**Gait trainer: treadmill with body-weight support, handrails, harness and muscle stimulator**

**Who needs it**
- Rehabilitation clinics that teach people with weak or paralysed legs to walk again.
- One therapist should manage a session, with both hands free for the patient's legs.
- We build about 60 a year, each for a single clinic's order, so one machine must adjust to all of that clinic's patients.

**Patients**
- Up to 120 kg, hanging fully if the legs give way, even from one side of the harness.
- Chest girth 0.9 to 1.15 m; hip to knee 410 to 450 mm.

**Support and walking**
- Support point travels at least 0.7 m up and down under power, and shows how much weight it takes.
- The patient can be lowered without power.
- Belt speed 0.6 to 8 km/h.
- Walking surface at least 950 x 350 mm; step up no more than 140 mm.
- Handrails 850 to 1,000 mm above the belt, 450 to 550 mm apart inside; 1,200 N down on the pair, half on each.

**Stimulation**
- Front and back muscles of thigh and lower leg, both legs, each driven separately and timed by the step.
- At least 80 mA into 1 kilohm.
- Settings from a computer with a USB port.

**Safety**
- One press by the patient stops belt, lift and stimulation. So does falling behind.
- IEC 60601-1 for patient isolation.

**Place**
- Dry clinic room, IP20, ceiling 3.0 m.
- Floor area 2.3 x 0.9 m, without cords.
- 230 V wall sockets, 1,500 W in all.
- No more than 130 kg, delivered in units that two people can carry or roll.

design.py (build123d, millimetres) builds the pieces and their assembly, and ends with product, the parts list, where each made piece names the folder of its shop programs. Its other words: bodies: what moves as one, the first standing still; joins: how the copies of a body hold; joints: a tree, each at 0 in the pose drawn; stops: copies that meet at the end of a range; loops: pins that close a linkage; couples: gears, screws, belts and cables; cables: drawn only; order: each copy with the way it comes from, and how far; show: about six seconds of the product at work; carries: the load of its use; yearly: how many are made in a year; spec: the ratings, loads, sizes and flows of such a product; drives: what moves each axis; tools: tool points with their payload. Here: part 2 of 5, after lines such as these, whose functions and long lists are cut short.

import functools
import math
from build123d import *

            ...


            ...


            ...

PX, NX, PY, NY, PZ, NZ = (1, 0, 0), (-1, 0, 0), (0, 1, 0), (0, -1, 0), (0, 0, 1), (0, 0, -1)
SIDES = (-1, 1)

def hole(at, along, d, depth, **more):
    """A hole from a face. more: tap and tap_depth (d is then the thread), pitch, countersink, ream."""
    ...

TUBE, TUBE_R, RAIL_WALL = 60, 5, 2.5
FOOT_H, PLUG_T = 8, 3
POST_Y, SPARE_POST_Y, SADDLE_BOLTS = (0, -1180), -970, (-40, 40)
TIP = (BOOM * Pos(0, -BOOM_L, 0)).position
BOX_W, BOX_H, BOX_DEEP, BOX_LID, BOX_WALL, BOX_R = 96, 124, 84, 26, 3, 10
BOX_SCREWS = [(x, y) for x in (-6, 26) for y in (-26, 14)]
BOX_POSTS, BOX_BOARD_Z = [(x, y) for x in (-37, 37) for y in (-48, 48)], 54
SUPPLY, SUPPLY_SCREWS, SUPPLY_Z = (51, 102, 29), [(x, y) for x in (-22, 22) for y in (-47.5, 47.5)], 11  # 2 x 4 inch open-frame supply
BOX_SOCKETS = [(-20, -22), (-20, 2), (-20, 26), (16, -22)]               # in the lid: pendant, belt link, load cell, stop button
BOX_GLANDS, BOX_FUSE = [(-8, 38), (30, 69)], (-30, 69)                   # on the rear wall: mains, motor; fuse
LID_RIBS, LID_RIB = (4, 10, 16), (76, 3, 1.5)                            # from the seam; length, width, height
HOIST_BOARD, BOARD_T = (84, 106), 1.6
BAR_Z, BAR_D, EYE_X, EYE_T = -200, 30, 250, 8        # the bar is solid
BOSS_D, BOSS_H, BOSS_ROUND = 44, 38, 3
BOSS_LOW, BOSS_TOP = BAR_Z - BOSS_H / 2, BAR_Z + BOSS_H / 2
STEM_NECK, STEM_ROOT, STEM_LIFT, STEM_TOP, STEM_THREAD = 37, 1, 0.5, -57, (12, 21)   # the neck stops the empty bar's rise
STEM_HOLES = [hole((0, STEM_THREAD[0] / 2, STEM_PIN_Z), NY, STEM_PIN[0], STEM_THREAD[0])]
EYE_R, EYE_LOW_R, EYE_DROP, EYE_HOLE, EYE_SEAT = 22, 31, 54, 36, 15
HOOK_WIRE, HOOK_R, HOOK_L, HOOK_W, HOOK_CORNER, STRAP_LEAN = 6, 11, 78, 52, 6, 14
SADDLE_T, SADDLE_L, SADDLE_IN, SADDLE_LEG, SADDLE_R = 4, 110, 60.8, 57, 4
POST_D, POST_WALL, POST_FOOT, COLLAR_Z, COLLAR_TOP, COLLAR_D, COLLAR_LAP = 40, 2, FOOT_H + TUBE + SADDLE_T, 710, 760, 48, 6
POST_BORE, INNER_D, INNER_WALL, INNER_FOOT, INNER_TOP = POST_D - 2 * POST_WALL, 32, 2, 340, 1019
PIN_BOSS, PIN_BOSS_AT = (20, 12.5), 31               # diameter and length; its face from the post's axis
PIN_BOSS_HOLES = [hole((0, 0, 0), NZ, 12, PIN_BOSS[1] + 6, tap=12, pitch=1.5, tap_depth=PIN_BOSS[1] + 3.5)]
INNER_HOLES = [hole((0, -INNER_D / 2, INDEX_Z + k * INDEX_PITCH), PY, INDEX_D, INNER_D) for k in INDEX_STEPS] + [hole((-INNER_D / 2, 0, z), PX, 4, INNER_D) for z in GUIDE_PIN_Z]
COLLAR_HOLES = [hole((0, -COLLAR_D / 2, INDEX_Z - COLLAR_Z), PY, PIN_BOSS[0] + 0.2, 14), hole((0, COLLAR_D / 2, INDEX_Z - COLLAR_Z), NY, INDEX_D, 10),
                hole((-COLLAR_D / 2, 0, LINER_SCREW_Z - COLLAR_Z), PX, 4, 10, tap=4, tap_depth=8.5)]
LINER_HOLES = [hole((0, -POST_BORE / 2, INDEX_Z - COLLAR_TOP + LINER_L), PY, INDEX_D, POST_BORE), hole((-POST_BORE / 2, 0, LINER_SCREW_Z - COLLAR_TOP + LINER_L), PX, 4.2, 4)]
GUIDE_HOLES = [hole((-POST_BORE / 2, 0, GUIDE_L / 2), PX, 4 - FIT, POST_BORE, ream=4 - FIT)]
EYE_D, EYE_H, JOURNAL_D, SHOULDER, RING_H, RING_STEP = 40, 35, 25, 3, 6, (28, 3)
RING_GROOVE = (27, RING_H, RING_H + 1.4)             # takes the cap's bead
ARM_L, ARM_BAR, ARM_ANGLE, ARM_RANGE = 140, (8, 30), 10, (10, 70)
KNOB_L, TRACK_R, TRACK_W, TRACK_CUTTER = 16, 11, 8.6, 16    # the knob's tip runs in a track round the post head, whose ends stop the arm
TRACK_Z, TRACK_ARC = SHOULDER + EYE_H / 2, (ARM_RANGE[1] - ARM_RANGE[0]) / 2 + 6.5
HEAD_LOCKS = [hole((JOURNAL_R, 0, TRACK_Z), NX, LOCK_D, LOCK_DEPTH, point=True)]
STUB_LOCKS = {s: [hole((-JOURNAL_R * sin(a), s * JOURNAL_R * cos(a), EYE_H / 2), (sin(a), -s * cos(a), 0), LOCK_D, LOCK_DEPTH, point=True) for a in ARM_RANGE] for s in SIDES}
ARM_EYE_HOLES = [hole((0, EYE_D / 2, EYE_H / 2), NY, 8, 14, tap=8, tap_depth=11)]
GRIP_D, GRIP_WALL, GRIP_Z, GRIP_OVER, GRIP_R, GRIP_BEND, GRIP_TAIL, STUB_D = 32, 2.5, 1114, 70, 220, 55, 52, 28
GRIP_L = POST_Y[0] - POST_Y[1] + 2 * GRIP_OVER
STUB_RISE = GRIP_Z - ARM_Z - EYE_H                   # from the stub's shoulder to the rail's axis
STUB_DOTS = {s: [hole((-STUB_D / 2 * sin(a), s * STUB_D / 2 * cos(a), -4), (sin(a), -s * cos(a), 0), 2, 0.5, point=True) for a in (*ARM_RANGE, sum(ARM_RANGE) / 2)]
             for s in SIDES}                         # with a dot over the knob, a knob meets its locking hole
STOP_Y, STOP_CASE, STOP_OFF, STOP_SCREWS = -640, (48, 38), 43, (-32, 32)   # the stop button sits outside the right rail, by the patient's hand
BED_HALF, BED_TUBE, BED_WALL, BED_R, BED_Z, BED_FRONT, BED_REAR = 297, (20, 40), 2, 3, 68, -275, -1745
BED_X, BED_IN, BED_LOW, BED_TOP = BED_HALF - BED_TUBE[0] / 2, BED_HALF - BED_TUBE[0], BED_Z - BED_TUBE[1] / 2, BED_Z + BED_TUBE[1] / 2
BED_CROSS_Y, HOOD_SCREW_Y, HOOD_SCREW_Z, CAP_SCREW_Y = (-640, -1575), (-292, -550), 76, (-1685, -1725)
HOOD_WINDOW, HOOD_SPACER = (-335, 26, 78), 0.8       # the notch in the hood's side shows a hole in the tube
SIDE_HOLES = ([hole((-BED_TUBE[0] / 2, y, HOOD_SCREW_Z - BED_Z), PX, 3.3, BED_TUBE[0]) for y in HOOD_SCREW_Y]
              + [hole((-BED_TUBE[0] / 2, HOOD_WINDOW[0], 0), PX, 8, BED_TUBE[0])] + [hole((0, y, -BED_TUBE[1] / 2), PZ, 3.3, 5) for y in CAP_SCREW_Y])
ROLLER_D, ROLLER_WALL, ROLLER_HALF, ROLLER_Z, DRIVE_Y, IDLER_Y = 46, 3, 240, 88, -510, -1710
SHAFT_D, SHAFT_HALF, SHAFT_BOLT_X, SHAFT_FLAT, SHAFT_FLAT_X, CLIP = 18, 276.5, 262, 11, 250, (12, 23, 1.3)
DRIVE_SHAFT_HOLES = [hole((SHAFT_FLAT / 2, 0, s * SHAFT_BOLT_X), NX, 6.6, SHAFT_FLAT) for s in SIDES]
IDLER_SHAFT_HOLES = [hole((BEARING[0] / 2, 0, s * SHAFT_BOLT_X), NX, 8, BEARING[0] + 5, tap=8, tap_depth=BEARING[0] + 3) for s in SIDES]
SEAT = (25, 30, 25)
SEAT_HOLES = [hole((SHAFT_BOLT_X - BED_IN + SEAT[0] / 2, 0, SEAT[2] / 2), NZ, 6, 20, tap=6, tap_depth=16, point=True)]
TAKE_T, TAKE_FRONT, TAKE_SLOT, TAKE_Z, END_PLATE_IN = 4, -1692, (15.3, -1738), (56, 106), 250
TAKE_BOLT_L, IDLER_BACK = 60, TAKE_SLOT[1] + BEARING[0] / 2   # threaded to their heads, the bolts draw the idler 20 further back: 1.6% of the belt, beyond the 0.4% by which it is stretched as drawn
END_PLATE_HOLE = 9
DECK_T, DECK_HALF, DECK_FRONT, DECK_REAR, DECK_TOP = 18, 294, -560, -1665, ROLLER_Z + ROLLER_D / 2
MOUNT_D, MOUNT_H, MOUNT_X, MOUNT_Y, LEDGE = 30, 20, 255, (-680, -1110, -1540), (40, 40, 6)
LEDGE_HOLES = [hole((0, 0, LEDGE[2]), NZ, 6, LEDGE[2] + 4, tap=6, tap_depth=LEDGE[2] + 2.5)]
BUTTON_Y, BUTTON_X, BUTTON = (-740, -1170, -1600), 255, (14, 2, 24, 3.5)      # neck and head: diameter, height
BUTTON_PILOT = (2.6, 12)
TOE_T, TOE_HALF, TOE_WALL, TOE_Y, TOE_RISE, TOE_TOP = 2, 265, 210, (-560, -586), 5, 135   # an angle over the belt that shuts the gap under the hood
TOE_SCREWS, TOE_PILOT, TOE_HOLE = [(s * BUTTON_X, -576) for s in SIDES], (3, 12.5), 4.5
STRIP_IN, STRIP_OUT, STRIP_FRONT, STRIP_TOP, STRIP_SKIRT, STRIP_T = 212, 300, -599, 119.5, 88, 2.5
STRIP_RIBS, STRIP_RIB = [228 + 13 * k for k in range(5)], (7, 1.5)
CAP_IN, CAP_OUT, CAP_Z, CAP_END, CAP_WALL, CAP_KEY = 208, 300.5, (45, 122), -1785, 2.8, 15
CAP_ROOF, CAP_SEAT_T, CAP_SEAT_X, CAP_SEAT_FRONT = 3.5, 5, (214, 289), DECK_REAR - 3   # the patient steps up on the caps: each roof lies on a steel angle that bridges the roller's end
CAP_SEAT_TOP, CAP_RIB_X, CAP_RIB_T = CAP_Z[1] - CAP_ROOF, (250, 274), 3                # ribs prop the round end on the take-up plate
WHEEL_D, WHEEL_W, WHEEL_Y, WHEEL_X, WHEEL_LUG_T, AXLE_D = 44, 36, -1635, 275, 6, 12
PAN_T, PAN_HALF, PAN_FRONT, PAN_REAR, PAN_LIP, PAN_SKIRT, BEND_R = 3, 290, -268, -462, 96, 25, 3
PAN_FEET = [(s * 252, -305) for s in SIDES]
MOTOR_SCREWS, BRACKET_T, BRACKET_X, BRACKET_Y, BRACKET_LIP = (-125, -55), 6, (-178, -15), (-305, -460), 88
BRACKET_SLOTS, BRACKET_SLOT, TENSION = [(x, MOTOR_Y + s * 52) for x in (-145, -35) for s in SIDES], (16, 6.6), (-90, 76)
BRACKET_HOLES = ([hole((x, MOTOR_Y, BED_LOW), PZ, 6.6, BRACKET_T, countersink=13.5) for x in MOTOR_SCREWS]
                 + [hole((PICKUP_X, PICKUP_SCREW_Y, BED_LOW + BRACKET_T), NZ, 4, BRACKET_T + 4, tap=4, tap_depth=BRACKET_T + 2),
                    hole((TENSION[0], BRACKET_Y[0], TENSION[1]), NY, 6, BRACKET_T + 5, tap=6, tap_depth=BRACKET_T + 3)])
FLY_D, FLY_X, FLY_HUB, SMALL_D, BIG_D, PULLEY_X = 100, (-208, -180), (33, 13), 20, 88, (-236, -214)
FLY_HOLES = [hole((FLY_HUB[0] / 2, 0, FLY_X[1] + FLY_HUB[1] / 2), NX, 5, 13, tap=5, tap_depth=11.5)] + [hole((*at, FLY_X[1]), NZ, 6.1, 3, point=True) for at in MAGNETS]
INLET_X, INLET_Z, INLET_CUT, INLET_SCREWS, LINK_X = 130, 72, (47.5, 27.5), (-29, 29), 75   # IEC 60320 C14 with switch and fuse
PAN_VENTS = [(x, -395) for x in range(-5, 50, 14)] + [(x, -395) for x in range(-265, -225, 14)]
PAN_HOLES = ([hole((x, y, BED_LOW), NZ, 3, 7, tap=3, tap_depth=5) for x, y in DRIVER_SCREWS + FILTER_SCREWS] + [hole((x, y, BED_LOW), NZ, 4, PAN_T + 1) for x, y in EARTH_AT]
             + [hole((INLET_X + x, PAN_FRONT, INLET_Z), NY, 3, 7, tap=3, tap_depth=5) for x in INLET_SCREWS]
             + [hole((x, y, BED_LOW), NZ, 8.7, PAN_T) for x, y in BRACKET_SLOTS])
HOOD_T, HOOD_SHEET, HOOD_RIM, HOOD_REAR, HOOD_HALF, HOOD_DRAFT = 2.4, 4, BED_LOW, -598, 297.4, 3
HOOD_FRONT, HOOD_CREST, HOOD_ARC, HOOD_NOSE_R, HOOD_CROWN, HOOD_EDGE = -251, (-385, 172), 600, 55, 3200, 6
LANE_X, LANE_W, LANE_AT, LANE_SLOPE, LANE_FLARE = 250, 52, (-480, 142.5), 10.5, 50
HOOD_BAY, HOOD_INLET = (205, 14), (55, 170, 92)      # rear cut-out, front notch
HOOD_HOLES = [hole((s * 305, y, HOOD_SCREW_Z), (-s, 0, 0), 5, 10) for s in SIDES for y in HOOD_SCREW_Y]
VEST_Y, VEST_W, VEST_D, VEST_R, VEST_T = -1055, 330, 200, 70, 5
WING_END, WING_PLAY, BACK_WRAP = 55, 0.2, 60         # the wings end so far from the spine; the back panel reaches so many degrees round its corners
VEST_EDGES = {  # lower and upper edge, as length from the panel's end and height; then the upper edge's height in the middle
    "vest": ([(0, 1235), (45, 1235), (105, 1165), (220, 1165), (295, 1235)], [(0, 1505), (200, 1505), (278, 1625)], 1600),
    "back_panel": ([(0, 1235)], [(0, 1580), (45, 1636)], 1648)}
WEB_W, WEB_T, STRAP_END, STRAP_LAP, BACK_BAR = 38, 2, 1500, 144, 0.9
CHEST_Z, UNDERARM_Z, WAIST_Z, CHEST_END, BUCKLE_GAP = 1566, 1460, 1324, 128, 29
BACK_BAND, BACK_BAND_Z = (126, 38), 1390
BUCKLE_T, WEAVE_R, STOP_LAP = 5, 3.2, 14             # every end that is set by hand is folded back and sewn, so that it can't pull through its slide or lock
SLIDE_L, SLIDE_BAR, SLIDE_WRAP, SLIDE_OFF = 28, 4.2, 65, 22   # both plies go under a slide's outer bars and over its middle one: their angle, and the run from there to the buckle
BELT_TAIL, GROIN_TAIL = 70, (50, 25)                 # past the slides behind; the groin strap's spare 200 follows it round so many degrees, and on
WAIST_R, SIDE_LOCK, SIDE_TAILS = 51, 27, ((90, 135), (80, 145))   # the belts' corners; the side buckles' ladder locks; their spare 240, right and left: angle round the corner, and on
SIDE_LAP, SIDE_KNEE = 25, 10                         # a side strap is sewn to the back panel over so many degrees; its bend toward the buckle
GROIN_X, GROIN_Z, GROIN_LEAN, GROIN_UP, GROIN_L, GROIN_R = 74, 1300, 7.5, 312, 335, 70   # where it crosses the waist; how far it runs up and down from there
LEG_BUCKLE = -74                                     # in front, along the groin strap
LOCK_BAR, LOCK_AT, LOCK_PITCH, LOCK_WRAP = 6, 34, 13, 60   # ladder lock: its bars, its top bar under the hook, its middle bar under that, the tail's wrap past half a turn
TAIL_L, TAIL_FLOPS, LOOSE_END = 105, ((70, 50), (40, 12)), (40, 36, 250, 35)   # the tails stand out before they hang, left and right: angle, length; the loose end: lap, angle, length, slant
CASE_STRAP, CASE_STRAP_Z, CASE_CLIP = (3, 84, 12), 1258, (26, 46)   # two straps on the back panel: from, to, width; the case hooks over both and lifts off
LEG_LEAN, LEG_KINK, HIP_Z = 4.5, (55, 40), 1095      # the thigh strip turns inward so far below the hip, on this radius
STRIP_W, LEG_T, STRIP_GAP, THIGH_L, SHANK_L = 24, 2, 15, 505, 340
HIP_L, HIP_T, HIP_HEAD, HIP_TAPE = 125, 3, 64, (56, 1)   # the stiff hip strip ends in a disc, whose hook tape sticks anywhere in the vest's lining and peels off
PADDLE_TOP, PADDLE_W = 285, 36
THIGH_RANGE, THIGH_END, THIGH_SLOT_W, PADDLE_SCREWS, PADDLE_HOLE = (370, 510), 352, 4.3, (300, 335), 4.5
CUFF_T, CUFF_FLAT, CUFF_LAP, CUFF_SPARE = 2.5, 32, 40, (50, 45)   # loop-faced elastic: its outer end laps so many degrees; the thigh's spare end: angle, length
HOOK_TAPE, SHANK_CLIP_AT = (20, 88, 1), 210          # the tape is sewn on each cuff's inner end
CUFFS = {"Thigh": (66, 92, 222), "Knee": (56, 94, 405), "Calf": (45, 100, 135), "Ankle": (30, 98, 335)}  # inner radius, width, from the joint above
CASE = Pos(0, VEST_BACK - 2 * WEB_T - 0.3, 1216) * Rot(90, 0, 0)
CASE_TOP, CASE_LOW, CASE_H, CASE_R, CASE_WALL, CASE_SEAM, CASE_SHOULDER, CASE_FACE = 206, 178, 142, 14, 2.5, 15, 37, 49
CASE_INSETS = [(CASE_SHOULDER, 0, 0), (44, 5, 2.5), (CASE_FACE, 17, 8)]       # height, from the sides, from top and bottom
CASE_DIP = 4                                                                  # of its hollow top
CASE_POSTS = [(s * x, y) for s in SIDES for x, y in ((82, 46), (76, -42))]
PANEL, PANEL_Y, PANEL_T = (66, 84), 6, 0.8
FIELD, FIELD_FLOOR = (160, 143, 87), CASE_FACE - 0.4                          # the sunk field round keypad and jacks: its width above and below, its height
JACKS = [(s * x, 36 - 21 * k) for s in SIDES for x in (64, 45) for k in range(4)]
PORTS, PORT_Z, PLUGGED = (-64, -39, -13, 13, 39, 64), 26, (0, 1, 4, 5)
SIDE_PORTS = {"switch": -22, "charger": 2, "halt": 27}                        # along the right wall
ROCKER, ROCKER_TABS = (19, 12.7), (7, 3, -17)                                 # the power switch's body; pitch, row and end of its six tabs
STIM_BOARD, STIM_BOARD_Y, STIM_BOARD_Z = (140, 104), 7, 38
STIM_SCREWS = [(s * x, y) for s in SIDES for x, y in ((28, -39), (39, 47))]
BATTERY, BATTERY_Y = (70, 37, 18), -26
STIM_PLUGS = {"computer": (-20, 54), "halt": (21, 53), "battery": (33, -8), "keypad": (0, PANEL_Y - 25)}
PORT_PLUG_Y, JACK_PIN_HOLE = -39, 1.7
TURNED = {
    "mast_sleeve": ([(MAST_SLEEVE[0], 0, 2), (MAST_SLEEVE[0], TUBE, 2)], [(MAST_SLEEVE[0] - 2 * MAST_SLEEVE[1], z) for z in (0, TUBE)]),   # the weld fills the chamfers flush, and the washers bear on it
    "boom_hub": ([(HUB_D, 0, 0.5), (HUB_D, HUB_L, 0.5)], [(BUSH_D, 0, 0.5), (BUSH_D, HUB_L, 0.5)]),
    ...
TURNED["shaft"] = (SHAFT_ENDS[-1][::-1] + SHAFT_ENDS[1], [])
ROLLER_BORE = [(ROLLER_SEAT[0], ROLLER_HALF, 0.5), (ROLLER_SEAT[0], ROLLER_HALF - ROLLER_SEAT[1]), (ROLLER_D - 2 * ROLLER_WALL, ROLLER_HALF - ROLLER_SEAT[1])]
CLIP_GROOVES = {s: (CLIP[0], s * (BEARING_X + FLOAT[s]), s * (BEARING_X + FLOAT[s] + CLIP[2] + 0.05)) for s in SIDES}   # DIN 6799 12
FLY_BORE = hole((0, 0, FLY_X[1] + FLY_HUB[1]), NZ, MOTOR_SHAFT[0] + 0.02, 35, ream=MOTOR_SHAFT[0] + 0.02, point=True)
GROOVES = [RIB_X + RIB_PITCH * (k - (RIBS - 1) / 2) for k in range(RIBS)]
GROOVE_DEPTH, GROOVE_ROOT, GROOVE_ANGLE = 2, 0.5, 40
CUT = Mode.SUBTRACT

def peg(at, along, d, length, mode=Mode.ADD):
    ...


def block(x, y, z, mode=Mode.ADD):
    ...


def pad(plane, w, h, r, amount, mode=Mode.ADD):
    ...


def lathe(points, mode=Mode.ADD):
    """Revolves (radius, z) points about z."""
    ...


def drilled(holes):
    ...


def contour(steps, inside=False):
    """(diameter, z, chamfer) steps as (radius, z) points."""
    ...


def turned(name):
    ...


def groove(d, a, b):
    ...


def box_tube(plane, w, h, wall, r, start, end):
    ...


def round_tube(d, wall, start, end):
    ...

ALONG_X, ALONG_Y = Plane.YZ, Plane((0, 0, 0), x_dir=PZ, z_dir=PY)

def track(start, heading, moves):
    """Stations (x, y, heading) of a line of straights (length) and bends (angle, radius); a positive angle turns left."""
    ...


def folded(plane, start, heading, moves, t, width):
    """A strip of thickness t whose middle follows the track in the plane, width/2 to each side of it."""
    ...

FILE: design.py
def make_spreader_boss():
    steps = TURNED["spreader_boss"][0]
    rounded = [step for step in steps if step[2:] in ((BOSS_ROUND,), (STEM_ROOT,))]
    with BuildPart() as p:
        with BuildSketch(Plane.XZ) as profile:
            Polygon((0, BOSS_LOW), *contour([step[:2] if step in rounded else step for step in steps]), (0, STEM_TOP), align=None)
            for d, z, radius in rounded:
                fillet(profile.vertices().sort_by_distance((d / 2, z))[0], radius)
        revolve(profile.sketch, Axis.Z)
        drilled(STEM_HOLES)
    return p.part


# ================================================================ posts and handrails
SADDLE_MID = SADDLE_R + SADDLE_T / 2
SADDLE_MOVES = [SADDLE_LEG - SADDLE_R, (-90, SADDLE_MID), SADDLE_IN - 2 * SADDLE_R, (-90, SADDLE_MID), SADDLE_LEG - SADDLE_R]
SADDLE_VENT = 8  # drains the post


def make_saddle():
    with BuildPart() as p:
        folded(Plane.XZ, (-SADDLE_IN / 2 - SADDLE_T / 2, -SADDLE_LEG), 90, SADDLE_MOVES, SADDLE_T, SADDLE_L)
        drilled([hole((-40, y, -TUBE / 2), PX, 9, 80) for y in SADDLE_BOLTS] + [hole((0, 0, SADDLE_T), NZ, SADDLE_VENT, SADDLE_T)])
    return p.part


def make_outer_post():
    with BuildPart() as p:
        round_tube(POST_D, POST_WALL, POST_FOOT, COLLAR_Z)
    return p.part


def make_inner_post():
    with BuildPart() as p:
        round_tube(INNER_D, INNER_WALL, INNER_FOOT, INNER_TOP)
        drilled(INNER_HOLES)
    return p.part


def make_collar():
    with BuildPart() as p:
        turned("collar")
        drilled(COLLAR_HOLES)
    return p.part


def make_pin_boss():
    with BuildPart() as p:
        peg((0, 0, 0), NZ, *PIN_BOSS)
        drilled(PIN_BOSS_HOLES)
    return p.part


def make_liner():
    with BuildPart() as p:
        turned("liner")
        drilled(LINER_HOLES)
    return p.part


def make_post_guide():
    with BuildPart() as p:
        turned("post_guide")
        drilled(GUIDE_HOLES)
    return p.part


def make_post_head():
    with BuildPart() as p:
        turned("post_head")
        with BuildSketch(Plane.XY.offset(TRACK_Z)):
            SlotArc(Edge.make_circle(TRACK_R + TRACK_CUTTER / 2, start_angle=-TRACK_ARC, end_angle=TRACK_ARC), TRACK_CUTTER)
        extrude(amount=TRACK_W / 2, both=True, mode=CUT)
        drilled(HEAD_LOCKS)
    return p.part


def make_arm_eye():
    with BuildPart() as p:
        turned("arm_eye")
        drilled(ARM_EYE_HOLES)
    return p.part


def make_arm_bar():
    with BuildPart() as p:
        Box(ARM_L - EYE_D, *ARM_BAR)
    return p.part


def make_end_ring():
    with BuildPart() as p:
        turned("end_ring")
        groove(*RING_GROOVE)
    return p.part


def make_right_stub():
    with BuildPart() as p:
        turned("rail_stub")
        peg((-STUB_D, 0, -STUB_RISE), PX, GRIP_D, 2 * STUB_D, CUT)
        drilled(STUB_LOCKS[1] + STUB_DOTS[1])
    return p.part


def make_left_stub():
    with BuildPart() as p:
        add(mirror(make_right_stub(), Plane.XZ, mode=Mode.PRIVATE))
    return p.part


GRIP_MOVES = [GRIP_TAIL, (-GRIP_BEND, GRIP_R), GRIP_L, (-GRIP_BEND, GRIP_R), GRIP_TAIL]
GRIP_END = (GRIP_L / 2 + GRIP_R * sin(GRIP_BEND) + GRIP_TAIL * cos(GRIP_BEND), -GRIP_R * (1 - cos(GRIP_BEND)) - GRIP_TAIL * sin(GRIP_BEND))


def wire(plane, start, heading, moves, d, wall=0):
    """Round stock bent along a track in the plane."""
    stations = track(start, heading, moves)
    with BuildLine(plane) as path:
        for a, b, move in zip(stations, stations[1:], moves):
            TangentArc(a[:2], b[:2], tangent=(cos(a[2]), sin(a[2]))) if isinstance(move, tuple) else Line(a[:2], b[:2])
    with BuildSketch(Plane(plane.from_local_coords(start), z_dir=plane.x_dir * cos(heading) + plane.y_dir * sin(heading))) as section:
        Circle(d / 2)
        if wall:
            Circle(d / 2 - wall, mode=CUT)
    sweep(section.sketch, path.wire())


def make_handrail():
    with BuildPart() as p:
        wire(Plane.YZ, (-GRIP_END[0], GRIP_END[1]), GRIP_BEND, GRIP_MOVES, GRIP_D, GRIP_WALL)
    return p.part


GRIP_Y = sum(POST_Y) / 2 - ARM_L * cos(ARM_ANGLE)
STOP_HOLES = [hole((GRIP_D / 2, STOP_Y - GRIP_Y, 0), NX, 12, 8)] + [hole((GRIP_D / 2, STOP_Y - GRIP_Y + y, 0), NX, 4, 8, tap=4, tap_depth=6) for y in STOP_SCREWS]


def make_stop_rail():  # the right handrail, drilled for the stop button
    with BuildPart() as p:
        add(make_handrail())
        drilled(STOP_HOLES)
    return p.part


# ================================================================ treadmill
def make_side_tube():
    with BuildPart() as p:
        box_tube(ALONG_Y, BED_TUBE[1], BED_TUBE[0], BED_WALL, BED_R, BED_REAR, BED_FRONT)
        drilled(SIDE_HOLES)
    return p.part


def make_cross_tube():
    with BuildPart() as p:
        box_tube(ALONG_X, BED_TUBE[1], BED_TUBE[0], BED_WALL, BED_R, -BED_HALF + PLUG_T, BED_HALF - PLUG_T)
    return p.part


PAN_MID = BEND_R + PAN_T / 2
PAN_START = (PAN_FRONT - PAN_T / 2, PAN_LIP)
PAN_MOVES = [PAN_LIP - BED_LOW - BEND_R, (-90, PAN_MID), PAN_FRONT - PAN_REAR - 2 * (BEND_R + PAN_T), (90, PAN_MID), BED_LOW - PAN_T - BEND_R - PAN_SKIRT]
PAN_VENT, PAN_FOOT_HOLE = (70, 6), 9
PAN_LIP_HOLES = [(*TENSION, 6.6), (LINK_X, INLET_Z, 10.3)]


def make_motor_pan():
    with BuildPart() as p:
        folded(Plane.YZ, PAN_START, -90, PAN_MOVES, PAN_T, 2 * PAN_HALF)
        with BuildSketch(Plane.XY.offset(BED_LOW)):
            with Locations(*PAN_VENTS):
                SlotOverall(*PAN_VENT, rotation=90)
            with Locations(*PAN_FEET):
                Circle(PAN_FOOT_HOLE / 2)
        extrude(amount=-PAN_T, mode=CUT)
        with BuildSketch(Plane.XZ.offset(-PAN_FRONT)):
            with Locations((INLET_X, INLET_Z)):
                RectangleRounded(*INLET_CUT, 1.5)
            for x, z, d in PAN_LIP_HOLES:
                with Locations((x, z)):
                    Circle(d / 2)
        extrude(amount=PAN_T, mode=CUT)
        drilled(PAN_HOLES)
    return p.part


BRACKET_R = BRACKET_T
BRACKET_START = (BRACKET_Y[0] - BRACKET_T / 2, BRACKET_LIP)
BRACKET_MOVES = [BRACKET_LIP - BED_LOW - BRACKET_T - BRACKET_R, (-90, BRACKET_R + BRACKET_T / 2), BRACKET_Y[0] - BRACKET_Y[1] - BRACKET_T - BRACKET_R]


def make_motor_bracket():
    with BuildPart() as p:
        folded(Plane.YZ.offset(sum(BRACKET_X) / 2), BRACKET_START, -90, BRACKET_MOVES, BRACKET_T, BRACKET_X[1] - BRACKET_X[0])
        with BuildSketch(Plane.XY.offset(BED_LOW)):
            with Locations(*BRACKET_SLOTS):
                SlotOverall(*BRACKET_SLOT, rotation=90)
        extrude(amount=BRACKET_T, mode=CUT)
        drilled(BRACKET_HOLES)
    return p.part


def make_shaft_seat():
    with BuildPart() as p:
        Box(*SEAT)
        drilled(SEAT_HOLES)
    return p.part


def make_take_up_guide():
    with BuildPart() as p:
        with BuildSketch():
            with Locations((BED_REAR, TAKE_Z[0])):
                Rectangle(TAKE_FRONT - BED_REAR, TAKE_Z[1] - TAKE_Z[0], align=Align.MIN)
            with Locations((TAKE_FRONT, ROLLER_Z)):
                SlotOverall(2 * (TAKE_FRONT - TAKE_SLOT[1]), TAKE_SLOT[0], mode=CUT)
        extrude(amount=TAKE_T)
    return p.part


def make_take_up_plate():
    with BuildPart() as p:
        with BuildSketch():
            with Locations((END_PLATE_IN - 2, TAKE_Z[0])):
                RectangleRounded(BED_HALF - END_PLATE_IN, CAP_SEAT_TOP - TAKE_Z[0], 3, align=Align.MIN)
            with Locations((SHAFT_BOLT_X, ROLLER_Z)):
                Circle(END_PLATE_HOLE / 2, mode=CUT)
        extrude(amount=TAKE_T)
    return p.part


CAP_SEAT_R = 2 * CAP_SEAT_T
CAP_SEAT_FOLD = (Plane.XZ, (CAP_SEAT_X[1], BED_TOP), 90, [CAP_SEAT_TOP - CAP_SEAT_T / 2 - CAP_SEAT_R - BED_TOP, (90, CAP_SEAT_R), CAP_SEAT_X[1] - CAP_SEAT_X[0] - CAP_SEAT_R],
                 CAP_SEAT_T, CAP_SEAT_FRONT - BED_REAR)


def make_cap_seat():
    with BuildPart() as p:
        folded(*CAP_SEAT_FOLD)
    return p.part


def make_ledge():
    with BuildPart() as p:
        with BuildSketch():
            with Locations((BED_IN - MOUNT_X - LEDGE[0] / 2, 0)):
                RectangleRounded(*LEDGE[:2], 3)
        extrude(amount=LEDGE[2])
        drilled(LEDGE_HOLES)
    return p.part


def make_wheel_lug():
    root, r = BED_CROSS_Y[1] - BED_TUBE[1] / 2, 14
    with BuildPart() as p:
        with BuildSketch():
            with BuildLine():
                Polyline((WHEEL_Y, WHEEL_D / 2 - r), (root + 30, WHEEL_D / 2 - r), (root + 30, BED_LOW - BED_TUBE[0]), (root, BED_LOW - BED_TUBE[0]), (root, BED_LOW - 2), (WHEEL_Y, WHEEL_D / 2 + r))
                ThreePointArc((WHEEL_Y, WHEEL_D / 2 + r), (WHEEL_Y - r, WHEEL_D / 2), (WHEEL_Y, WHEEL_D / 2 - r))
            make_face()
            with Locations((WHEEL_Y, WHEEL_D / 2)):
                Circle(8.3 / 2, mode=CUT)
        extrude(amount=WHEEL_LUG_T, dir=PZ)
    return p.part


def make_wheel_axle():
    with BuildPart() as p:
        turned("wheel_axle")
    return p.part


def make_roller_tube():  # knurled under the pulley
    seat = contour(ROLLER_BORE, True)
    with BuildPart() as p:
        lathe([(ROLLER_D / 2, -ROLLER_HALF), (ROLLER_D / 2, ROLLER_HALF), *seat, *[(r, -z) for r, z in seat[::-1]]])
    return p.part


def make_roller_hub():
    with BuildPart() as p:
        turned("roller_hub")
    return p.part


def clip_grooves():
    for s in SIDES:
        groove(*CLIP_GROOVES[s])


def make_drive_shaft():
    with BuildPart() as p:
        turned("shaft")
        clip_grooves()
        for s in SIDES:
            for k in SIDES:
                block((k * SHAFT_FLAT / 2, k * SHAFT_D), (-SHAFT_D, SHAFT_D), (s * SHAFT_FLAT_X, s * 300), CUT)
        drilled(DRIVE_SHAFT_HOLES)
    return p.part


def make_idler_shaft():
    with BuildPart() as p:
        turned("shaft")
        clip_grooves()
        drilled(IDLER_SHAFT_HOLES)
    return p.part


def belt_grooves(d):
    mouth = GROOVE_ROOT / 2 + GROOVE_DEPTH * tan(GROOVE_ANGLE / 2)
    for z in GROOVES:
        lathe([(d / 2, z - mouth), (d / 2 + 1, z), (d / 2, z + mouth), (d / 2 - GROOVE_DEPTH, z + GROOVE_ROOT / 2), (d / 2 - GROOVE_DEPTH, z - GROOVE_ROOT / 2)], CUT)


def make_flywheel():
    with BuildPart() as p:
        turned("flywheel")
        belt_grooves(SMALL_D)
        drilled([FLY_BORE, *FLY_HOLES])
    return p.part


def make_roller_pulley():
    with BuildPart() as p:
        turned("roller_pulley")
        belt_grooves(BIG_D)
    return p.part


DECK_SCREWS = [(s * MOUNT_X, y) for s in SIDES for y in MOUNT_Y]
DECK_BUTTONS = [(s * BUTTON_X, y) for s in SIDES for y in BUTTON_Y]
DECK_R, DECK_SINK = 5, 13.5


def make_deck():  # birch plywood, faced on both sides with phenolic film; the belt slides on the bare, waxed film
    with BuildPart() as p:
        pad(Plane((0, (DECK_FRONT + DECK_REAR) / 2, 0)), 2 * DECK_HALF, DECK_FRONT - DECK_REAR, DECK_R, -DECK_T)
        drilled([hole((x, y, 0), NZ, 6.6, DECK_T, countersink=DECK_SINK) for x, y in DECK_SCREWS])
        drilled([hole((x, y, 0), NZ, *BUTTON_PILOT, point=True) for x, y in DECK_BUTTONS] + [hole((x, y, 0), NZ, *TOE_PILOT, point=True) for x, y in TOE_SCREWS])
    return p.part


TOE_FOOT = DECK_TOP + TOE_RISE
TOE_FOLD = (Plane.YZ, (TOE_Y[0] - TOE_T / 2, TOE_TOP), -90, [TOE_TOP - TOE_FOOT - 2 * TOE_T, (-90, 1.5 * TOE_T), TOE_Y[0] - TOE_Y[1] - 2 * TOE_T], TOE_T, 2 * TOE_HALF)


def make_toe_guard():
    with BuildPart() as p:
        folded(*TOE_FOLD)
        for s in SIDES:
            block((s * TOE_WALL, s * TOE_HALF), (TOE_Y[0] - 2 * TOE_T, TOE_Y[0]), (DECK_TOP, TOE_TOP), CUT)
        drilled([hole((x, y, TOE_FOOT), PZ, TOE_HOLE, TOE_T) for x, y in TOE_SCREWS])
    return p.part


def make_strip_button():
    with BuildPart() as p:
        turned("strip_button")
    return p.part

def strip_section():
    """(x, z) round the foot strip: ribbed tread, skirt, and a T-slot that slides over the buttons."""
    under, lip, neck, head = STRIP_TOP - STRIP_T, DECK_TOP + BUTTON[1] - 0.2, BUTTON[0] / 2 + 0.3, BUTTON[2] / 2 + 0.5
    tread = [q for x in STRIP_RIBS for q in ((x - STRIP_RIB[0] / 2, STRIP_TOP), (x - STRIP_RIB[0] / 2 + 1, STRIP_TOP + STRIP_RIB[1]),
                                              (x + STRIP_RIB[0] / 2 - 1, STRIP_TOP + STRIP_RIB[1]), (x + STRIP_RIB[0] / 2, STRIP_TOP))]
    def leg(k): return [(BUTTON_X + k * a, b) for a, b in ((head + 2, under), (head + 2, DECK_TOP), (neck, DECK_TOP), (neck, lip), (head, lip), (head, under))]
    return [(STRIP_IN, DECK_TOP), (STRIP_IN, STRIP_TOP - 2), (STRIP_IN + 2, STRIP_TOP), *tread, (STRIP_OUT - 3, STRIP_TOP), (STRIP_OUT, STRIP_TOP - 3),
            (STRIP_OUT, STRIP_SKIRT), (STRIP_OUT - STRIP_T, STRIP_SKIRT), (STRIP_OUT - STRIP_T, under - 1.5), (STRIP_OUT - STRIP_T - 1.5, under),
            (DECK_HALF - 2, under), (DECK_HALF - 2, DECK_TOP), (DECK_HALF - 4, DECK_TOP), (DECK_HALF - 4, under),
            *leg(1), *leg(-1)[::-1], (STRIP_IN + STRIP_T, under), (STRIP_IN + STRIP_T, DECK_TOP)]


STRIP_L = STRIP_FRONT - DECK_REAR - 1                # clear of the rear cap, as the deck gives on its mounts


def make_foot_strip():
    with BuildPart() as p:
        with BuildSketch(Plane.XZ):
            Polygon(*strip_section(), align=None)
        extrude(amount=STRIP_L / 2, both=True)
    return p.part


def make_right_cap():
    r, mid = (CAP_Z[1] - CAP_Z[0]) / 2, sum(CAP_Z) / 2
    with BuildPart() as p:
        for wall, mode in ((0, Mode.ADD), (CAP_WALL, CUT)):
            with BuildSketch(Plane.YZ.offset(CAP_IN + wall)):
                with Locations((CAP_END + 100, mid)):
                    SlotOverall(200 - 2 * wall, 2 * (r - wall))
            extrude(amount=CAP_OUT - CAP_IN - 2 * wall, mode=mode)
            if not wall:
                fillet(p.edges().filter_by(Plane.YZ), 2.5)
        block((0, 400), (DECK_REAR, 0), (0, 200), CUT)
        block((CAP_IN + CAP_WALL, CAP_OUT - CAP_WALL), (BED_REAR - 2 * TAKE_T, DECK_REAR), (CAP_SEAT_TOP, CAP_Z[1] - 1))
        for x in CAP_RIB_X:
            with BuildSketch(Plane.YZ.offset(x)):
                with Locations((CAP_END + r, mid)):
                    Circle(r - 1)
                with Locations((BED_REAR - TAKE_T - 0.3, mid)):
                    Rectangle(2 * r, 2 * r, align=(Align.MIN, Align.CENTER), mode=CUT)
            extrude(amount=CAP_RIB_T / 2, both=True)
        with BuildSketch(Plane.YZ.offset(CAP_IN)):  # the roller passes here over its whole take-up
            with Locations((DECK_REAR, ROLLER_Z)):
                SlotCenterToCenter(2 * (DECK_REAR - IDLER_BACK), ROLLER_D + 8)
        extrude(amount=CAP_WALL + 1, mode=CUT)
        drilled([hole((SHAFT_BOLT_X, CAP_END - 1, ROLLER_Z), PY, CAP_KEY, 10)] + [hole((BED_X, y, CAP_Z[0]), PZ, 4.8, 4) for y in CAP_SCREW_Y])
        for y in CAP_SCREW_Y:
            seat = (BED_X, y, CAP_Z[0] + CAP_WALL)
            peg(seat, PZ, 12, BED_LOW - CAP_Z[0] - CAP_WALL)
            peg(seat, PZ, 4.8, 1, CUT)
    return p.part


def make_left_cap():
    with BuildPart() as p:
        add(mirror(make_right_cap(), Plane.YZ, mode=Mode.PRIVATE))
    return p.part


def hood_form(grow):
    """The hood's forming tool, grown all round: a crowned arch with a round nose and a sunk lane at each foot strip."""
    crown, lean = Axis((0, 0, HOOD_CREST[1] - HOOD_CROWN), PY), tan(HOOD_DRAFT)
    with BuildPart() as p:
        with BuildSketch(Plane.YZ, mode=Mode.PRIVATE) as ridge:
            with Locations((HOOD_CREST[0], HOOD_CREST[1] - HOOD_ARC)):
                Circle(HOOD_ARC + grow)
            Polygon((-700, -20), (HOOD_FRONT + grow, -20), (HOOD_FRONT + grow - 250 * lean, 230), (-700, 230), align=None, mode=Mode.INTERSECT)
            fillet(ridge.vertices().filter_by(lambda v: v.Y > 100 and v.X > -300), HOOD_NOSE_R + grow)
        revolve(ridge.sketch.rotate(crown, -8), crown, 16)
        with BuildSketch(Plane.XZ):
            Polygon(*[(k * (HOOD_HALF + grow + (BED_TOP - z) * lean), z) for k, z in ((-1, 20), (1, 20), (1, 200), (-1, 200))], align=None)
        extrude(amount=640, mode=Mode.INTERSECT)
        fillet([e for e in p.edges() if abs(e.center().X) > 280 and e.center().Z > 30 and e.center().Y > -630], HOOD_EDGE + grow)
        for s in SIDES:
            with BuildSketch(Plane((s * LANE_X, *LANE_AT), x_dir=PX, z_dir=(0, -sin(LANE_SLOPE), cos(LANE_SLOPE))).offset(grow)):
                with Locations((0, -100)):
                    SlotCenterToCenter(200, LANE_W - 2 * grow * tan(45 - LANE_FLARE / 2), rotation=90)
            extrude(amount=28, taper=-LANE_FLARE, mode=CUT)
    return p.part


HOOD_CUTTER_R = 5


def make_hood():
    half, deep = HOOD_BAY
    with BuildPart() as p:
        add(hood_form(HOOD_T))
        add(hood_form(0), mode=CUT)
        block((-400, 400), (-700, 0), (0, HOOD_RIM), CUT)
        block((-400, 400), (-700, HOOD_REAR), (0, 200), CUT)
        with BuildSketch(Plane.XY.offset(100)):
            with BuildLine():
                Line(ThreePointArc((-half, HOOD_REAR), (0, HOOD_REAR + deep), (half, HOOD_REAR)) @ 0, (half, HOOD_REAR))
            make_face()
        extrude(amount=100, dir=PZ, mode=CUT)
        for s in SIDES:
            side = Plane((s * (HOOD_HALF + 7), HOOD_WINDOW[0], HOOD_RIM), x_dir=PY, z_dir=(-s * cos(HOOD_DRAFT), 0, sin(HOOD_DRAFT)))
            pad(side, HOOD_WINDOW[1], 2 * (HOOD_WINDOW[2] - HOOD_RIM), HOOD_CUTTER_R, 15, CUT)
        pad(Plane((sum(HOOD_INLET[:2]) / 2, HOOD_FRONT + 10, 0), x_dir=PX, z_dir=NY), HOOD_INLET[1] - HOOD_INLET[0], 2 * HOOD_INLET[2], HOOD_CUTTER_R, 30, CUT)
        drilled(HOOD_HOLES)
    return p.part


# ================================================================ control box
def make_control_box():
    with BuildPart() as p:
        pad(Plane.XY, BOX_W, BOX_H, BOX_R, BOX_DEEP)
        fillet(p.edges().group_by(Axis.Z)[0], 2)
        pad(Plane.XY.offset(BOX_WALL), BOX_W - 2 * BOX_WALL, BOX_H - 2 * BOX_WALL, BOX_R - BOX_WALL, BOX_DEEP, CUT)
        pad(Plane.XY.offset(BOX_DEEP - 2), BOX_W - BOX_WALL, BOX_H - BOX_WALL, BOX_R - BOX_WALL / 2, 2, CUT)
        for spots, d, top, pilot, deep in ((BOX_POSTS, 10, BOX_BOARD_Z, 2.8, 16), (SUPPLY_SCREWS, 7, SUPPLY_Z, 2.3, 9)):
            for x, y in spots:
                peg((x, y, BOX_WALL), PZ, d, top - BOX_WALL)
                peg((x, y, top), NZ, pilot, deep, CUT)
        for x, y in BOX_POSTS:
            block((x + math.copysign(3, x), math.copysign(BOX_W / 2 - 1, x)), (y - 1, y + 1), (BOX_WALL, BOX_BOARD_Z - 2))
        drilled([hole((x, y, 0), PZ, 4.5, BOX_WALL) for x, y in BOX_SCREWS] + [hole((BOX_W / 2, y, z), NX, 12.4, BOX_WALL) for y, z in BOX_GLANDS + [BOX_FUSE]])
    return p.part


def make_control_lid():
    top, foot = BOX_DEEP + BOX_LID, BOX_BOARD_Z + BOARD_T
    with BuildPart() as p:
        pad(Plane.XY.offset(BOX_DEEP), BOX_W, BOX_H, BOX_R, BOX_LID)
        fillet(p.edges().group_by(Axis.Z)[-1], 6)
        for s in SIDES:
            with BuildSketch(Plane((s * BOX_W / 2, 0, BOX_DEEP), x_dir=(0, s, 0), z_dir=(s, 0, 0))):
                with Locations(*[(0, z) for z in LID_RIBS]):
                    Rectangle(LID_RIB[0], LID_RIB[1] + LID_RIB[2])
            extrude(amount=LID_RIB[2], taper=45)
        pad(Plane.XY.offset(BOX_DEEP), BOX_W - BOX_WALL - 0.6, BOX_H - BOX_WALL - 0.6, BOX_R - BOX_WALL / 2, -1.7)
        pad(Plane.XY.offset(top - BOX_WALL), BOX_W - 2 * BOX_WALL, BOX_H - 2 * BOX_WALL, BOX_R - BOX_WALL, -BOX_LID, CUT)
        for x, y in BOX_POSTS:
            peg((x, y, foot), PZ, 11, top - BOX_WALL - foot)
            peg((x, y, foot + 3), PZ, 7.6, top - foot, CUT)
            peg((x, y, foot), PZ, 3.9, 3, CUT)
        drilled([hole((x, y, top), NZ, 10.3, BOX_WALL) for x, y in BOX_SOCKETS])
    return p.part


def make_hoist_board():
    with BuildPart() as p:
        pad(Plane.XY, *HOIST_BOARD, 3, BOARD_T)
        drilled([hole((x, y, 0), PZ, 3.9, BOARD_T) for x, y in BOX_POSTS])
    return p.part


# ================================================================ stimulator
def case_outline(z, side=0.0, ends=0.0):
    top, low, y = CASE_TOP / 2 - side, CASE_LOW / 2 - side, CASE_H / 2 - ends
    with BuildSketch(Plane.XY.offset(z)) as outline:
        with BuildLine():
            Polyline((-top, y), (-low, -y), (low, -y), (top, y))
            ThreePointArc((top, y), (0, y - CASE_DIP), (-top, y))
        make_face()
        fillet(outline.vertices(), CASE_R - min(side, ends) / 2)
    return outline.sketch


CASE_SLANT = math.degrees(math.atan((CASE_TOP - CASE_LOW) / 2 / CASE_H))
CASE_CROWN = CASE_H / 2 - CASE_DIP
SIDE_WALL = {name: Plane(((CASE_TOP + CASE_LOW) / 4 + y * tan(CASE_SLANT), y, PORT_Z), x_dir=(sin(CASE_SLANT), cos(CASE_SLANT), 0), z_dir=(cos(CASE_SLANT), -sin(CASE_SLANT), 0))
             for name, y in SIDE_PORTS.items()}


def make_case_front():
    roof = CASE_FACE - CASE_WALL
    with BuildPart() as p:
        extrude(case_outline(CASE_SEAM), CASE_SHOULDER - CASE_SEAM)
        loft([case_outline(*row) for row in CASE_INSETS])
        extrude(case_outline(CASE_SEAM, CASE_WALL, CASE_WALL), CASE_SHOULDER - CASE_SEAM, mode=CUT)
        loft([case_outline(min(z, z - (z - CASE_SHOULDER) * CASE_WALL / 12), a + CASE_WALL, b + CASE_WALL) for z, a, b in CASE_INSETS], mode=CUT)
        extrude(case_outline(CASE_SEAM, CASE_WALL / 2, CASE_WALL / 2), 2, mode=CUT)
        for spots, d, foot, pilot, deep in ((CASE_POSTS, 7.5, CASE_SEAM, 2.3, 12), (STIM_SCREWS, 7, STIM_BOARD_Z, 2.3, 9)):
            for x, y in spots:
                peg((x, y, foot), PZ, d, roof + 0.3 - foot)
                peg((x, y, foot), PZ, pilot, deep, CUT)
        with BuildSketch(Plane((0, PANEL_Y, CASE_FACE))) as field:
            Polygon(*[(s * FIELD[k] / 2, (0.5 - k) * FIELD[2]) for s, k in ((1, 0), (-1, 0), (-1, 1), (1, 1))], align=None)
            fillet(field.vertices(), 3)
        extrude(amount=FIELD_FLOOR - CASE_FACE, mode=CUT)
        pad(Plane((*STIM_PLUGS["keypad"], CASE_FACE)), 20, 3, 1, -4, CUT)  # for the keypad's tail
        drilled([hole((x, y, CASE_FACE), NZ, 6.3, CASE_WALL + 1) for x, y in JACKS] + [hole((x, -CASE_H / 2, PORT_Z), PY, 10.3, CASE_WALL) for x in PORTS]
                + [hole((0, CASE_CROWN, PORT_Z), NY, 10.3, CASE_WALL + 0.1)] + [hole(SIDE_WALL[name].origin, -SIDE_WALL[name].z_dir, 10.3, CASE_WALL) for name in ("charger", "halt")])
        pad(SIDE_WALL["switch"], ROCKER[0] + 0.3, ROCKER[1] + 0.3, 0.1, -CASE_WALL - 0.1, CUT)
    return p.part


def make_case_back():
    y, half = CASE_STRAP_Z - CASE.position.Z, CASE_STRAP[2] / 2
    with BuildPart() as p:
        extrude(case_outline(0), CASE_SEAM)
        fillet(p.edges().group_by(Axis.Z)[0], 4)
        extrude(case_outline(CASE_SEAM, CASE_WALL / 2 + 0.25, CASE_WALL / 2 + 0.25), 1.7)
        extrude(case_outline(CASE_WALL, CASE_WALL, CASE_WALL), CASE_SEAM, mode=CUT)
        for s in SIDES:  # clips, open below, with a barb under the strap
            with BuildSketch(Plane.YZ.offset(s * sum(CASE_CLIP) / 2)):
                Polygon((y + half + 4, 0), (y + half + 4, -4.1), (y - half - 3, -4.1), (y - half - 3, -3.2), (y - half - 1, -1.7), (y - half - 0.3, -1.7),
                        (y - half - 0.3, -2.5), (y + half, -2.5), (y + half, 0), align=None)
            extrude(amount=(CASE_CLIP[1] - CASE_CLIP[0]) / 2, both=True)
        pad(Plane((0, BATTERY_Y, CASE_WALL)), BATTERY[0] + 4.6, BATTERY[1] + 4.6, 3, 8)
        pad(Plane((0, BATTERY_Y, CASE_WALL)), BATTERY[0] + 0.6, BATTERY[1] + 0.6, 1, 8, CUT)
        for x, y in CASE_POSTS:
            peg((x, y, CASE_WALL), PZ, 10, CASE_SEAM - CASE_WALL)
            peg((x, y, 0), PZ, 6.6, CASE_SEAM - 3, CUT)
            peg((x, y, 0), PZ, 3.3, CASE_SEAM, CUT)
    return p.part


def on_stim_board(x, y):
    """The board lies with its parts toward the back of the case."""
    return -x, y - STIM_BOARD_Y


def make_stimulator_board():
    with BuildPart() as p:
        pad(Plane.XY, *STIM_BOARD, 3, BOARD_T)
        drilled([hole((*on_stim_board(*q), 0), PZ, 3.2, BOARD_T) for q in STIM_SCREWS] + [hole((*on_stim_board(*q), 0), PZ, JACK_PIN_HOLE, BOARD_T) for q in JACKS])
    return p.part


# ================================================================ harness
ACROSS, WRAP_R, BACK_R = VEST_W - 2 * VEST_R, VEST_R - VEST_T / 2, VEST_R + WING_PLAY + VEST_T / 2   # to the middle of the cloth
CORNER_Y = BACK_R + VEST_T / 2 - VEST_D / 2          # the centre of both panels' rear corners
VEST_HALF = [ACROSS / 2 - WING_END, (90, WRAP_R), VEST_D / 2 - VEST_R - CORNER_Y, (90, WRAP_R)]
VEST_PANELS = {  # start, heading, moves
    "vest": ((WING_END, CORNER_Y - WRAP_R), 0, [*VEST_HALF, ACROSS, *VEST_HALF[::-1]]),
    "back_panel": ((-ACROSS / 2 - BACK_R * sin(BACK_WRAP), CORNER_Y - BACK_R * cos(BACK_WRAP)), -BACK_WRAP, [(BACK_WRAP, BACK_R), ACROSS, (BACK_WRAP, BACK_R)])}


def run_of(move): return math.radians(abs(move[0])) * move[1] if isinstance(move, tuple) else move


@functools.cache
def vest_pattern(name):
    """A panel laid flat: x round the body, y the height."""
    (lower, upper, middle), girth = VEST_EDGES[name], sum(map(run_of, VEST_PANELS[name][2]))
    def mirrored(rows): return [(girth - s, z) for s, z in rows]
    with BuildSketch() as pattern:
        Polygon(*lower, *mirrored(lower[::-1]), *mirrored(upper), (girth / 2, middle), *upper[::-1], align=None)
        fillet([v for v in pattern.vertices() if 1 < v.X < girth - 1], 45)
    return pattern.sketch.face()


def padded_panel(name):
    pattern, moves, start = vest_pattern(name), VEST_PANELS[name][2], 0

    def heights(s):
        s = min(max(s, 0.001), sum(map(run_of, moves)) - 0.001)
        found = [q.Y for e in pattern.edges() if e.bounding_box().min.X <= s <= e.bounding_box().max.X for q in e.find_intersection_points(Axis((s, 0, 0), PY))]
        return min(found), max(found)

    for station, move in zip(track(*VEST_PANELS[name]), moves):
        if not isinstance(move, tuple):
            heading = Vector(cos(station[2]), sin(station[2]))
            with BuildSketch(Plane(Vector(*station[:2]) - heading * start, x_dir=heading, z_dir=heading.cross(Vector(PZ)))) as flat:
                add(pattern)
                with Locations((start, 0)):
                    Rectangle(move, 2000, align=Align.MIN, mode=Mode.INTERSECT)
            extrude(flat.sketch, VEST_T / 2, both=True)
        else:
            ribs = []
            for k in range(19):
                x, y, a = track(station[:2], station[2], [(move[0] * k / 18 or 1e-9, move[1])])[-1]
                low, high = heights(start + run_of(move) * k / 18)
                ribs.append(Face(Wire.make_polygon([(x - n * sin(a), y + n * cos(a), z) for n, z in ((-VEST_T / 2, low), (VEST_T / 2, low), (VEST_T / 2, high), (-VEST_T / 2, high))])))
            loft(ribs)
        start += run_of(move)


def make_vest():  # lined with loop cloth
    with BuildPart() as p:
        padded_panel("vest")
    return p.part


def make_back_panel():
    with BuildPart() as p:
        padded_panel("back_panel")
    return p.part


HOOK_Z = TIP.Z + BAR_Z - EYE_DROP - EYE_HOLE / 2 - math.sqrt((HOOK_R - HOOK_WIRE / 2) ** 2 - (EYE_T / 2) ** 2)
def hook_place(s): return Pos(s * EYE_X, TIP.Y, HOOK_Z) * Rot(0, s * STRAP_LEAN, 0)
def strap_place(s): return hook_place(s) * Pos(0, 0, -HOOK_L) * Rot(0, 0, 90 + 90 * s)   # y points to its ladder lock: forward on the left, rearward on the right
STRAP_DROP = (strap_place(1).position.Z - STRAP_END) / cos(STRAP_LEAN) - STRAP_LAP   # from the hook's bar to where a run meets the vest
STRAP_TURN, STRAP_EASE, LOCK_TURN = (HOOK_WIRE + WEB_T) / 2, 30, (LOCK_BAR + WEB_T) / 2   # radii
SEWN = 0.05                                                                          # between two layers of one webbing that are stitched together


def strap_run(side):
    """Reach, angle from upright and length of the run from the hook to the vest's front (1) or back (-1)."""
    reach = side * (VEST_Y - TIP.Y) + VEST_D / 2 + 1.5 * WEB_T
    dy, r = reach - STRAP_EASE, STRAP_EASE - STRAP_TURN
    length = math.sqrt(dy ** 2 + STRAP_DROP ** 2 - r ** 2)
    return reach, math.degrees(math.atan2(dy, STRAP_DROP) + math.atan2(r, length)), length


def jog(rise, angle, r=WEAVE_R):
    """Two bends that step webbing sideways by rise; a positive angle steps to the left."""
    return [(angle, r), (rise - 2 * r * (1 - cos(angle))) / abs(sin(angle)), (-angle, r)]


PINCH = [(-180 - LOCK_WRAP, LOCK_TURN), (2 * LOCK_TURN * cos(LOCK_WRAP) - WEB_T - SEWN) / sin(LOCK_WRAP), (LOCK_WRAP, LOCK_TURN)]   # the lower bar presses the tail on the loaded run
LOCK_BARS = [(-LOCK_PITCH, 0), (0, 0), (-track((0, 0), 0, PINCH)[-1][0], WEB_T + SEWN)]   # down the run, and outward


def over_hook(side):
    """From the vest up over the hook, where it slides, to an eye sewn round the top bar of the ladder lock on this side."""
    (reach, angle, length), down = strap_run(-side), strap_run(side)[1]
    return (Plane.YZ, (-reach, -STRAP_DROP - STRAP_LAP), 90,
            [STRAP_LAP, (-angle, STRAP_EASE), length, (angle + down - 180, STRAP_TURN), LOCK_AT, (180, LOCK_TURN), 2.5, *jog(LOCK_BAR - SEWN, 60), 22], WEB_T, WEB_W)


def through_lock(side, flop):
    """From the vest up round the middle bar of the ladder lock; a pull on its tail shortens the suspension."""
    reach, angle, length = strap_run(side)
    tail = [3, (flop[0], 12), flop[1], (-flop[0] - 5, 25), TAIL_L]
    return Plane.YZ, (reach, -STRAP_DROP - STRAP_LAP), 90, [STRAP_LAP, (angle, STRAP_EASE), length - LOCK_AT - LOCK_PITCH, *PINCH, *tail], WEB_T, WEB_W


def strap(plane, at, heading, first, moves):
    """Webbing that passes a point on this heading; first is the end that lies before the point, listed from there outward."""
    x, y, a = track((0, 0), 0, first)[-1]
    return plane, (at[0] - x * cos(heading) - y * sin(heading), at[1] - x * sin(heading) + y * cos(heading)), heading - a, first[::-1] + moves, WEB_T, WEB_W


def cuff(name):
    """Round the limb from its inner end, then up over the hook tape and on."""
    (r, width, _), rise = CUFFS[name], CUFF_T + HOOK_TAPE[2]
    step, half = [CUFF_T, *jog(rise, 40, 4)], (-180, r + CUFF_T / 2)
    end = [(CUFF_SPARE[0], 8), CUFF_SPARE[1]] if name == "Thigh" else []
    return (Plane.XY, (r + CUFF_T / 2, HOOK_TAPE[0] - CUFF_FLAT / 2), -90,
            [HOOK_TAPE[0], half, CUFF_FLAT, half, *step, CUFF_FLAT - track((0, 0), 0, step)[-1][0], (-CUFF_LAP, half[1] + rise), 3, *end], CUFF_T, width)


def weave(side, outer, middle):
    """One ply through a three-bar slide, by its radii at the outer bars and at the middle one."""
    rise = (outer + middle) / tan(SLIDE_WRAP)
    return [(side * SLIDE_WRAP, outer), rise, (-2 * side * SLIDE_WRAP, middle), rise, (side * SLIDE_WRAP, outer)]


PLY = WEB_T + SEWN
ON_BAR = (SLIDE_BAR + WEB_T) / 2
SLIDE_PITCH, SLIDE_RISE = (2 * ON_BAR + PLY) / sin(SLIDE_WRAP), ON_BAR + PLY   # of its bars; their height over the loaded ply
FOLD = [(-180, (BUCKLE_T + WEB_T) / 2), 8, *jog(BUCKLE_T - SEWN, -45)]
FOLD_L = -track((0, 0), 0, FOLD)[-1][0]
SEWN_END, SEWN_STOP = [*FOLD, 28], [(180, WEAVE_R), 2.5, *jog(2 * WEAVE_R - PLY, 45), STOP_LAP]
# The loaded ply passes the slide and turns round the buckle's bar; on its way back it lies between that ply and the slide's outer bars, which pinch it.
THREADED = [*weave(-1, SLIDE_RISE, ON_BAR), SLIDE_OFF, *FOLD, SLIDE_OFF - FOLD_L, *weave(1, ON_BAR, SLIDE_RISE)]
SLIDE_X = BUCKLE_GAP + SLIDE_OFF + SLIDE_PITCH
PAST_SLIDE = SLIDE_X + SLIDE_PITCH
FREE_END = [*THREADED, BELT_TAIL, *SEWN_STOP]
GROIN_Y, WAIST_Y, CHEST_Y = [VEST_D / 2 + (layer - 0.5) * WEB_T for layer in (1, 2, 3)]   # the middles of three layers on the vest
GROIN_RUN = GROIN_L - GROIN_R + LEG_BUCKLE - PAST_SLIDE
WAIST_X, SIDE_RUN, LOCK_RUN = VEST_W / 2 + 1.5 * WEB_T, WAIST_Y - WAIST_R - BUCKLE_GAP, WAIST_Y - WAIST_R - SIDE_LOCK
SIDE_END = [*FOLD, SIDE_RUN - FOLD_L, (-25, WAIST_R + PLY)]                          # sewn down round the corner
LOCKED_ENDS = [[*PINCH, LOCK_RUN - LOCK_BARS[2][0], (-angle, WAIST_R + PLY), length, *SEWN_STOP] for angle, length in SIDE_TAILS]
SIDE_R = BACK_R + (VEST_T + WEB_T) / 2
SIDE_AT_EDGE = (ACROSS / 2 + SIDE_R * sin(BACK_WRAP), CORNER_Y - SIDE_R * cos(BACK_WRAP))   # where a side strap leaves the back panel
SIDE_SLANT = (WAIST_X - SIDE_AT_EDGE[0] - SIDE_KNEE * (1 - sin(BACK_WRAP))) / cos(BACK_WRAP)
SIDE_REACH = -BUCKLE_GAP - SIDE_AT_EDGE[1] - SIDE_SLANT * sin(BACK_WRAP) - SIDE_KNEE * cos(BACK_WRAP)
CASE_STEP = [12, *jog(WEB_T, -25)]
STRIPS = {  # plane, start, heading, moves, thickness, width
    "suspension_strap": over_hook(1), "right_strap": over_hook(-1),
    "strap_tail": through_lock(1, TAIL_FLOPS[0]), "right_tail": through_lock(-1, TAIL_FLOPS[1]),
    "groin_strap": (Plane.YZ, (-GROIN_Y, GROIN_UP), -90, [GROIN_UP + GROIN_L - GROIN_R, (90, GROIN_R), 2 * (GROIN_Y - GROIN_R), (90, GROIN_R),
                                                         GROIN_RUN, *THREADED, GROIN_RUN, (-GROIN_TAIL[0], GROIN_R + PLY), GROIN_TAIL[1], *SEWN_STOP], WEB_T, WEB_W),
    "vest_band": strap(Plane.YZ, (GROIN_Y, LEG_BUCKLE + BUCKLE_GAP), 90, SEWN_END, [GROIN_UP - LEG_BUCKLE - BUCKLE_GAP]),
    "waist_belt": strap(Plane.XY, (WAIST_X, SIDE_LOCK), 90, LOCKED_ENDS[0], [LOCK_RUN, (90, WAIST_R), 2 * (WAIST_X - WAIST_R), (90, WAIST_R), LOCK_RUN, *LOCKED_ENDS[1]]),
    **{name: strap(Plane.XY, (x, -WAIST_Y), 0, end, [WAIST_X - WAIST_R - x, (90, WAIST_R), SIDE_RUN, *SIDE_END])
       for name, x, end in (("left_belt", PAST_SLIDE, FREE_END), ("right_belt", BUCKLE_GAP, SEWN_END))},
    **{name: strap(Plane.XY, (x, -CHEST_Y), 0, end, [CHEST_END - x]) for name, x, end in (("chest_strap", PAST_SLIDE, FREE_END), ("buckle_strap", BUCKLE_GAP, SEWN_END))},
    "side_strap": strap(Plane.XY, SIDE_AT_EDGE, BACK_WRAP, [(SIDE_LAP, SIDE_R)],
                        [SIDE_SLANT, (90 - BACK_WRAP, SIDE_KNEE), SIDE_REACH, *FOLD, SIDE_REACH - FOLD_L, (BACK_WRAP - 90, SIDE_KNEE + PLY), SIDE_SLANT, (-SIDE_LAP, SIDE_R + PLY)]),
    "case_strap": (Plane.XY, (CASE_STRAP[0], -GROIN_Y), 0, [*CASE_STEP, CASE_STRAP[1] - CASE_STRAP[0] - track((0, 0), 0, CASE_STEP)[-1][0]], WEB_T, CASE_STRAP[2]),
    "loose_end": (Plane.XZ, (WEB_T / 2, 0), -90, [LOOSE_END[0], (LOOSE_END[1], 40), LOOSE_END[2]], WEB_T, WEB_W),
    **{name.lower() + "_cuff": cuff(name) for name in CUFFS}}
KINK_RUN = LEG_KINK[1] * tan(LEG_LEAN / 2)
STRIPS["thigh_strip"] = (Plane.XZ, (STRIP_GAP, LEG_T / 2), 0, [LEG_KINK[0] - KINK_RUN - STRIP_GAP, (-LEG_LEAN, LEG_KINK[1]), THIGH_END - LEG_KINK[0] - KINK_RUN], LEG_T, STRIP_W)
LEANED = Pos(LEG_KINK[0], 0, LEG_T / 2) * Rot(0, LEG_LEAN, 0) * Pos(-LEG_KINK[0], 0, -LEG_T / 2)   # the thigh strip below its bend
STRIP_R = 4
FLATS = {  # length, width, thickness, corner radius
    "back_band": (*BACK_BAND, WEB_T, 1), "hip_strip": (HIP_L - STRIP_GAP, STRIP_W, HIP_T, STRIP_R),
    "knee_paddle": (THIGH_L - STRIP_GAP - PADDLE_TOP, PADDLE_W, LEG_T, STRIP_R), "shank_strip": (SHANK_L - STRIP_GAP, STRIP_W, LEG_T, STRIP_R)}


def flat_strip(name):
    length, width, t, r = FLATS[name]
    pad(Plane((length / 2, 0, 0)), length, width, r, t)


def make_suspension_strap():
    with BuildPart() as p:
        folded(*STRIPS["suspension_strap"])
    return p.part


def make_right_strap():
    with BuildPart() as p:
        folded(*STRIPS["right_strap"])
    return p.part


def make_right_tail():
    with BuildPart() as p:
        folded(*STRIPS["right_tail"])
    return p.part


def make_groin_strap():
    with BuildPart() as p:
        folded(*STRIPS["groin_strap"])
    return p.part


def make_waist_belt():
    with BuildPart() as p:
        folded(*STRIPS["waist_belt"])
    return p.part


def make_left_belt():
    with BuildPart() as p:
        folded(*STRIPS["left_belt"])
    return p.part
